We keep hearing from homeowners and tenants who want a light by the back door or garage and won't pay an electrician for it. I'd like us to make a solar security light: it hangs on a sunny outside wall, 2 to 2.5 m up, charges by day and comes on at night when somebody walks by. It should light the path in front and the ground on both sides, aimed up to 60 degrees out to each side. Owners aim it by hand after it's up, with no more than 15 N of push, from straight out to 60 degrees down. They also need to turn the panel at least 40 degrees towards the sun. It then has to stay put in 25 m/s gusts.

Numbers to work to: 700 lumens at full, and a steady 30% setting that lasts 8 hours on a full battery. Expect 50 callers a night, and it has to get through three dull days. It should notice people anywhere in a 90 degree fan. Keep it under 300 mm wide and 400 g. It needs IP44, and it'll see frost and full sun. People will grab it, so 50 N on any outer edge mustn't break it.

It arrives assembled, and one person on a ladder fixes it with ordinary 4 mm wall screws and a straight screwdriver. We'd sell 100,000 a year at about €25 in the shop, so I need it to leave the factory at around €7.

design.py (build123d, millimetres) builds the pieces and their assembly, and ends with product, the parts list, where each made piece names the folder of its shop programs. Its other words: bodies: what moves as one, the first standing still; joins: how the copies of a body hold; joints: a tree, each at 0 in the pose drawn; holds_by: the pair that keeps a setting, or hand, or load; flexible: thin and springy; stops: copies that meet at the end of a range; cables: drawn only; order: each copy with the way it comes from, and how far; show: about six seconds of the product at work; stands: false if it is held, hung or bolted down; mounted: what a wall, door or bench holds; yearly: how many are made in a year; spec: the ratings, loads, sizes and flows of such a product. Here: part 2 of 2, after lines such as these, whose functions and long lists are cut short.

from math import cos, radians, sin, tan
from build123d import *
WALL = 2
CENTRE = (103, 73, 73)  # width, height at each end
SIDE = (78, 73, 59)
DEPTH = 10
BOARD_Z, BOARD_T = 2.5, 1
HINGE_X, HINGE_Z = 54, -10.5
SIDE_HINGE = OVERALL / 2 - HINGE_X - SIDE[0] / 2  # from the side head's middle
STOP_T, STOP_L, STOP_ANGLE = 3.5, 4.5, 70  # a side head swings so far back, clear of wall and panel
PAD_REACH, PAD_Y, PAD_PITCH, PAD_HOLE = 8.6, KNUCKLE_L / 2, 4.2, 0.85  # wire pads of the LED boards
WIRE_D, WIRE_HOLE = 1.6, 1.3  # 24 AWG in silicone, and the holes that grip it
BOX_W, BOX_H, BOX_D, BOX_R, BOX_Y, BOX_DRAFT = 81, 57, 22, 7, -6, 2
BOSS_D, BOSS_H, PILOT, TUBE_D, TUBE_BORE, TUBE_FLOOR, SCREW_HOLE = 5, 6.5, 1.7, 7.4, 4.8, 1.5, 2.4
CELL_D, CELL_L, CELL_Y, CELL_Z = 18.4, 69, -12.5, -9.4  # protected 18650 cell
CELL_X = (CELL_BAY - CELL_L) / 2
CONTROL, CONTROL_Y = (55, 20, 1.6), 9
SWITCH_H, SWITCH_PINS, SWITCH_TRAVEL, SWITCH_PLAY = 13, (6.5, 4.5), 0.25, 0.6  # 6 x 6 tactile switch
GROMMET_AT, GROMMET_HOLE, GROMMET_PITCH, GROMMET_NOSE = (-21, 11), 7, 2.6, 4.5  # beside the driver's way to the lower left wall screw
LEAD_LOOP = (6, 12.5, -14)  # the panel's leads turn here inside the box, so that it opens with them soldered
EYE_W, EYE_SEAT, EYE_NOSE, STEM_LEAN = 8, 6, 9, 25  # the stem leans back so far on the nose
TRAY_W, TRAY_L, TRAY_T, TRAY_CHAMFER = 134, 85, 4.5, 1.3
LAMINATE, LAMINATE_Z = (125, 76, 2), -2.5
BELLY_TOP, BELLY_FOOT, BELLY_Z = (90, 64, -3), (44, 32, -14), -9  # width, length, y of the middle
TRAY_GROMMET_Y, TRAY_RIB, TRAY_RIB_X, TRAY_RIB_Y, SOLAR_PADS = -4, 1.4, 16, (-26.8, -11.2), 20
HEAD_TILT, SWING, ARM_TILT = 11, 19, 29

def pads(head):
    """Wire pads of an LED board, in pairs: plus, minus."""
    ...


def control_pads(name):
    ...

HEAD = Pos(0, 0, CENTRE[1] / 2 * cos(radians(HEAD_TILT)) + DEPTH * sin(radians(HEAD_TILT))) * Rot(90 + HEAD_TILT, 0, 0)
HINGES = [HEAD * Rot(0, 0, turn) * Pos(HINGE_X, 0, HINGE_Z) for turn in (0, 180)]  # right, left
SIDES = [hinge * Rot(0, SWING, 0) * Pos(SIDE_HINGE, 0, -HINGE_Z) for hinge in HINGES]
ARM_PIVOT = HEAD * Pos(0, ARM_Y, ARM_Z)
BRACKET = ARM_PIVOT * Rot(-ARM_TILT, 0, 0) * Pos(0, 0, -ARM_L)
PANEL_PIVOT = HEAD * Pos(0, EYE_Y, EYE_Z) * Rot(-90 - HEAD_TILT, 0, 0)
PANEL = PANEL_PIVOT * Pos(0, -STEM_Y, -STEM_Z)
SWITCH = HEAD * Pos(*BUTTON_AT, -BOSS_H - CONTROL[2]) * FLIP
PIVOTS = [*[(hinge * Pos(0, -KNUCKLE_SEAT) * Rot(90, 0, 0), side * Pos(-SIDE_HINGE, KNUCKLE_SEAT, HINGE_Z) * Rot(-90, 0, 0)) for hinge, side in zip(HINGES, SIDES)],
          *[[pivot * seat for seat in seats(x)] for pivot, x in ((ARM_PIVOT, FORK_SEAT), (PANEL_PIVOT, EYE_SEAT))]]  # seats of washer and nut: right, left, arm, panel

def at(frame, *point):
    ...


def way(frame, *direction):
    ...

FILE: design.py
def wire(colour, *stations):
    """A 24 AWG lead through stations of body, frame, point and direction."""
    return {"d": WIRE_D, "finish": f"{colour} plastic", "through": [[body, at(frame, *point), way(frame, *heading)] for body, frame, point, heading in stations]}

def side_lead(k, pole):  # from the centre board through both lugs, round the back of the knuckle's hub
    hinge, side, name = HINGES[k], SIDES[k] * Pos(-SIDE_HINGE, 0, HINGE_Z), ("right head", "left head")[k]
    low, high, rise = pads(CENTRE)[2][pole][1], pads(SIDE)[0][pole][1], (1, -1)[pole]
    return wire(("red", "black")[pole],
                ("centre head", hinge, (-PAD_REACH, low, BOARD_Z - HINGE_Z), (0, 0, -1)),
                ("centre head", hinge, (-PAD_REACH, low, 6), (0, 0, -1)),
                ("centre head", hinge, (-5.4, rise - 4.5, -0.6), (1, 0.3, -1)),
                ("centre head", hinge, (0, 2 * rise, -5), (1, 0.6, 0)),
                (name, side, (5.2, rise + 4.5, -1), (1, 0.3, 1)),
                (name, side, (PAD_REACH, high, 6), (0, 0, 1)),
                (name, side, (PAD_REACH, high, BOARD_Z - HINGE_Z), (0, 0, 1)))


def panel_lead(pole):  # from the laminate through both grommets, with a slack loop behind the hinge
    side = (1, -1)[pole]
    across = side * GROMMET_PITCH / 2
    x, y = GROMMET_AT[0] + across, GROMMET_AT[1]
    return wire("black",
                ("panel", PANEL, (side * SOLAR_PADS / 2, TRAY_GROMMET_Y, LAMINATE_Z), (-side, 0, -0.5)),
                ("panel", PANEL, (across, TRAY_GROMMET_Y, BELLY_Z + 3.5), (0, 0, -1)),
                ("panel", PANEL, (across, TRAY_GROMMET_Y, BELLY_Z - GROMMET_NOSE), (0, 0, -1)),
                ("centre head", HEAD, (x + 1, y + 10, -BOX_D - 26), (-0.3, -1, 0)),
                ("centre head", HEAD, (x, y, -BOX_D - GROMMET_NOSE), (0, 0, 1)),
                ("centre head", HEAD, (x, y, -BOX_D + 4), (0, 0, 1)),
                ("centre head", HEAD * Pos(-side, -side, -side), LEAD_LOOP, (0, 1, 0)),
                ("centre head", HEAD, (*control_pads("panel")[pole], -BOSS_H - CONTROL[2]), (0, 0, 1)))


def cell_lead(pole):
    y = CELL_Y + (2, -2)[pole]
    return wire(("red", "black")[pole],
                ("centre head", HEAD, (CELL_X - CELL_L / 2, y, CELL_Z - pole * 3), (-1, 0, 0)),
                ("centre head", HEAD, (CELL_X - CELL_L / 2 - 2, CELL_Y + 7, CELL_Z - 2 - pole * 3), (0, 1, 0)),
                ("centre head", HEAD, (-29, 1.5 - pole, CELL_Z - 2 - pole * 2), (1, 0, 0)),
                ("centre head", HEAD, (*control_pads("cell")[pole], -BOSS_H - CONTROL[2]), (0, 0, 1)))


def lamp_lead(pole):
    x, y = pads(CENTRE)[0][pole]
    return wire(("red", "black")[pole],
                ("centre head", HEAD, (*control_pads("lamps")[pole], -BOSS_H), (0, 0, 1)),
                ("centre head", HEAD, (-6, 2 + 2 * pole, -2.5 - 1.5 * pole), (1, 0, 0)),
                ("centre head", HEAD, (x, y, -1), (0, 0, 1)),
                ("centre head", HEAD, (x, y, BOARD_Z), (0, 0, 1)))


def put(names, frame, *direction, travel=30):
    return {"put": names.split(", "), "from": way(frame, *direction), "travel": travel}


def springs(n):
    kind, k = ("Tilt spring", 1) if n == 3 else ("Disc spring", min(n, 3))
    return [f"Washer-{n}", f"{kind}-{2 * k - 1}", f"{kind}-{2 * k}"]


def pivot_steps(n, screw):
    head, nut = PIVOTS[n - 1]
    return [put(f"Lock nut-{n}", nut, 0, 0, 1, travel=10), *[put(name, head, 0, 0, 1, travel=10) for name in springs(n)], put(screw, head, 0, 0, 1)]


def side_steps(k):
    n, side = k + 1, SIDES[k]
    return [{"group": f"side {n}", "steps": [{"put": [f"Side housing-{n}"]}, *[put(f"{name}-{n}", side, 0, 0, 1) for name in ("Wire plug", "Side LED board", "Side reflector", "Side cover")]]},
            put(f"@side {n}", side, 0, 1, 0, travel=80), *pivot_steps(n, f"Hinge screw-{n}")]


def moulded(folder, material="PC-ABS", finish="#1b1d1c plastic"):  # what the sun reaches is a UV-stabilised grade
    return {"folder": folder, "material": material, "finish": finish}


SOLAR = "solar panel 5.5 V 1 W, 125 x 76 x 2, PET laminate"
TACT = "tactile switch 6 x 6 x 13, through-hole, 1.6 N"
SIDE_COPIES = ("Side housing", "Side LED board", "Side reflector", "Side cover", "Wire plug", "Hinge screw", "Lock nut")
SCREW_PLUGS = [f"Screw plug-{n}" for n in range(1, 5)]
HAND = 50  # newtons at an outer edge
TILT, PANEL_TILT, SIDE_SWING = (-ARM_TILT, 90 - ARM_TILT), (HEAD_TILT - STEM_LEAN, 44.7), (-SWING - 12.2, STOP_ANGLE - SWING)

product = {
    "name": "Three-head solar security light",
    "yearly": 100000,
    "pieces": {
        "Wall bracket": moulded("wall_bracket"),
        "Rear box": moulded("rear_box"),
        "Centre housing": moulded("centre_housing"),
        "Side housing": moulded("side_housing"),
        "Panel tray": moulded("panel_tray"),
        "Sensor surround": moulded("sensor_surround"),
        "Centre reflector": moulded("centre_reflector", "ABS", "white plastic"),
        "Side reflector": moulded("side_reflector", "ABS", "white plastic"),
        "Centre cover": moulded("centre_cover", "PC", "clear"),
        "Side cover": moulded("side_cover", "PC", "clear"),
        "Fresnel dome": moulded("dome", "HDPE", "#dfe2e4 plastic"),
        "Button cap": moulded("button_cap", "silicone", "black rubber"),
        "Gasket": moulded("gasket", "silicone", "black rubber"),
        "Wire plug": moulded("wire_plug", "silicone", "black rubber"),
        "Screw plug": moulded("screw_plug", "silicone", "black rubber"),
        "Grommet": moulded("grommet", "silicone", "black rubber"),
        "Foam pad": {"folder": "foam_pad", "material": "foam", "finish": "white foam"},
        "End pad": {"folder": "end_pad", "material": "foam", "finish": "white foam"},
        "Centre LED board": {"folder": "centre_led_board", "material": "FR4", "finish": "white plastic"},
        "Side LED board": {"folder": "side_led_board", "material": "FR4", "finish": "white plastic"},
        "Control board": {"folder": "control_board", "material": "FR4", "finish": "green plastic"},
        "Solar laminate": {"bought": SOLAR, "material": "fibreglass and PET", "finish": "#25282b plastic", "grams": 30},
        "Solar cells": {"bought": SOLAR, "material": "silicon", "finish": "#262a38 plastic", "grams": 4},
        "Solar conductors": {"bought": SOLAR, "material": "tinned copper", "finish": "#4b5168 plastic", "grams": 0.5},
        "Cell": {"bought": "lithium-ion cell 18650, 3.7 V 3000 mAh, with leads, and a protection circuit whose thermistor allows charging only at 0 to 45 C", "material": "steel", "finish": "blue plastic", "grams": 48},
        "PIR sensor": {"bought": "digital PIR sensor, TO-5, 3 pins, 2.7 to 3.3 V", "material": "steel", "finish": "nickel", "grams": 0.8},
        "Sensor spacer": {"bought": "nylon mounting spacer for a TO-5 can, 9.2 x 7.5", "material": "pa6", "finish": "black plastic", "grams": 0.5},
        "Switch body": {"bought": TACT, "material": "pa6", "finish": "black plastic", "grams": 0.25},
        "Switch button": {"bought": TACT, "material": "pom", "finish": "black plastic", "grams": 0.13},
        "Tapping screw": {"bought": "TAPPING 2.2x8", "finish": "zinc steel"},
        "Hinge screw": {"bought": "ISO7045 M3x25", "finish": "stainless steel"},
        "Arm screw": {"bought": "ISO7045 M3x25", "finish": "stainless steel"},
        "Panel screw": {"bought": "ISO7045 M3x18", "finish": "stainless steel"},
        "Washer": {"bought": "ISO7089 M3", "finish": "stainless steel"},
        "Disc spring": {"bought": "disc spring DIN 2093 A, 8 x 4.2 x 0.4, 210 N", "material": "stainless spring steel 301", "finish": "stainless steel", "grams": 0.11, "flexible": True},
        "Tilt spring": {"bought": "disc spring 10 x 4.2 x 0.5, free height 0.75, 290 N", "material": "stainless spring steel 301", "finish": "stainless steel", "grams": 0.26, "flexible": True},
        "Dome ring": {"bought": "ORING 22x1.5", "material": "silicone", "finish": "black rubber"},
        "Lock nut": {"bought": "ISO10511 M3", "finish": "stainless steel"},
    },
    "bodies": {
        "bracket": ["Wall bracket-1"],
        "centre head": [f"{name}-1" for name in ("Rear box", "Centre housing", "Centre LED board", "Centre reflector", "Centre cover", "Sensor surround", "Fresnel dome", "Control board",
                                                 "PIR sensor", "Sensor spacer", "Switch body", "Button cap", "Cell", "Foam pad", "End pad", "Dome ring", "Gasket", "Arm screw", "Grommet")]
        + ["Lock nut-3", "Wire plug-3", "Wire plug-4", *springs(1), *springs(2), *springs(3)] + [f"Tapping screw-{n}" for n in range(1, 7)] + SCREW_PLUGS,
        "right head": [f"{name}-1" for name in SIDE_COPIES],
        "left head": [f"{name}-2" for name in SIDE_COPIES],
        "panel": ["Panel tray-1", "Solar laminate-1", "Solar cells-1", "Solar conductors-1", "Panel screw-1", "Lock nut-4", "Grommet-2", *springs(4)],
        "button": ["Switch button-1"],  # the cap's crown flexes onto it, and is drawn at rest
    },
    "joins": [
        *[[f"{head} cover-{n}", f"{head} {part}-{n}", "weld"] for head, n in (("Centre", 1), ("Side", 1), ("Side", 2)) for part in ("housing", "reflector")],  # ultrasonic, in one stroke
        *[[f"Lock nut-{n}", name, "press"] for n, name in enumerate(("Side housing-1", "Side housing-2", "Rear box-1", "Panel tray-1"), 1)],
        ["Solar laminate-1", "Panel tray-1", "glue"],  # elastic bond: a bed of neutral-cure silicone, 0.5 thick all round
        ["Sensor surround-1", "Centre cover-1", "glue"], ["Foam pad-1", "Rear box-1", "glue"], ["End pad-1", "Centre housing-1", "glue"],
        ["Solar cells-1", "Solar laminate-1", "glue"],  # laminated in by the panel's maker
        ["PIR sensor-1", "Control board-1", "solder"], ["Switch body-1", "Control board-1", "solder"],
        ["Button cap-1", "Rear box-1", "snap"], ["Grommet-1", "Rear box-1", "snap"], ["Grommet-2", "Panel tray-1", "snap"],
        *[[name, "Rear box-1", "press"] for name in SCREW_PLUGS],
        *[[f"Wire plug-{n}", name, "press"] for n, name in enumerate(("Side housing-1", "Side housing-2", "Centre housing-1", "Centre housing-1"), 1)],
    ],
    "joints": [
        {"name": "tilt", "type": "hinge", "on": "bracket", "moves": "centre head", "at": at(ARM_PIVOT), "axis": [1, 0, 0], "range": TILT, "holds_by": ["Rear box-1", "Wall bracket-1"]},
        {"name": "panel tilt", "type": "hinge", "on": "centre head", "moves": "panel", "at": at(PANEL_PIVOT), "axis": [1, 0, 0], "range": PANEL_TILT, "holds_by": ["Panel tray-1", "Rear box-1"]},
        *[{"name": f"{name} swing", "type": "hinge", "on": "centre head", "moves": f"{name} head", "at": at(HINGES[k]), "axis": way(HINGES[k], 0, 1, 0), "range": SIDE_SWING,
           "holds_by": [f"Side housing-{k + 1}", "Centre housing-1"]} for k, name in enumerate(("right", "left"))],
        {"name": "press", "type": "slide", "on": "centre head", "moves": "button", "at": at(SWITCH, 0, 0, SWITCH_H), "axis": way(SWITCH, 0, 0, -1), "range": [0, SWITCH_TRAVEL]},
    ],
    "stops": [
        *[{"joint": "tilt", "at": end, "between": ["Rear box-1", "Wall bracket-1"]} for end in TILT],
        *[{"joint": "panel tilt", "at": end, "between": ["Panel tray-1", name]} for end, name in zip(PANEL_TILT, ("Rear box-1", "Centre housing-1"))],
        *[{"joint": f"{name} swing", "at": end, "between": [f"Side housing-{k + 1}", "Centre housing-1"]} for k, name in enumerate(("right", "left")) for end in SIDE_SWING],
    ],
    "cables": [lead for pole in (0, 1) for lead in (panel_lead(pole), cell_lead(pole), lamp_lead(pole), side_lead(0, pole), side_lead(1, pole))],

    "order": [
        {"group": "panel", "steps": [{"put": ["Panel tray-1"]}, put("Grommet-2", PANEL, 0, 0, 1), put("Solar laminate-1, Solar cells-1, Solar conductors-1", PANEL, 0, 0, 1)]},
        {"group": "box", "steps": [{"put": ["Rear box-1"]}, put("Foam pad-1, Grommet-1", HEAD, 0, 0, 1), put("Button cap-1", HEAD, 0, 0, -1),
                                   put("@panel", PANEL, 0, 0, 1), *pivot_steps(4, "Panel screw-1")]},
        {"put": ["Centre housing-1"]},
        *side_steps(0), *side_steps(1),  # their leads go through the lugs, and the plugs and the centre board slide over them
        put("Wire plug-3, Wire plug-4", HEAD, 0, 0, 1),
        put("Centre LED board-1", HEAD, 0, 0, 1),
        put("Centre reflector-1", HEAD, 0, 0, 1), put("Centre cover-1", HEAD, 0, 0, 1),
        {"group": "lens", "steps": [{"put": ["Fresnel dome-1"]}, put("Dome ring-1", HEAD, 0, 0, 1), put("Sensor surround-1", HEAD, 0, 0, 1)]},
        put("@lens", HEAD, 0, 0, 1),
        {"group": "control", "steps": [{"put": ["Control board-1"]}, put("Switch body-1, Switch button-1", HEAD, 0, 0, -1), put("Sensor spacer-1", HEAD, 0, 0, 1), put("PIR sensor-1", HEAD, 0, 0, 1)]},
        put("@control", HEAD, 0, 0, -1),
        put("Tapping screw-5, Tapping screw-6", HEAD, 0, 0, -1),
        put("End pad-1", HEAD, 0, 0, -1), put("Cell-1, Gasket-1", HEAD, 0, 0, -1),
        put("@box", HEAD, 0, 0, -1, travel=40),  # the panel's leads are soldered before the box shuts
        put("Tapping screw-1, Tapping screw-2, Tapping screw-3, Tapping screw-4", HEAD, 0, 0, -1),
        put(", ".join(SCREW_PLUGS), HEAD, 0, 0, -1),
        put("Wall bracket-1", BRACKET, 0, 0, -1), *pivot_steps(3, "Arm screw-1"),
    ],
    "show": [
        {"move": {"tilt": -20, "panel tilt": 35}, "seconds": 1.3},
        {"move": {"right swing": 45, "left swing": 45}, "seconds": 1},
        {"move": {"right swing": -SWING, "left swing": -SWING}, "seconds": 1.2},
        {"move": {"press": SWITCH_TRAVEL}, "seconds": 0.2},
        {"move": {"press": 0}, "seconds": 0.2},
        {"light": True, "seconds": 1},
        {"move": {"tilt": 0, "panel tilt": 0, "right swing": 0, "left swing": 0}, "seconds": 1.3},
    ],
    "stands": False,
    # Four wall screws: the lamp is hung whole on two by its keyholes, and these are tightened with head and panel tilted down. The two that
    # hold the plate's foot are driven between box and panel, with the head 57 degrees down and the panel fully back.
    "mounted": ["Wall bracket-1"],
    "spec": {"volts": 3.7, "watts": 6.5, "ip": 44, "loads": [  # 6.5 W from a full cell, about 4 W at 3.7 V; the panel feeds the charger with 5.5 V
        {"on": "Side housing-1", "newtons": HAND, "way": way(SIDES[0], 0, -1, 0), "at": at(SIDES[0], SIDE[0] / 2, 0, DEPTH / 2)},
        {"on": "Panel tray-1", "newtons": HAND, "way": way(PANEL, 0, 0, -1), "at": at(PANEL, TRAY_W / 2 - WALL, 0, 0)},
    ]},
}
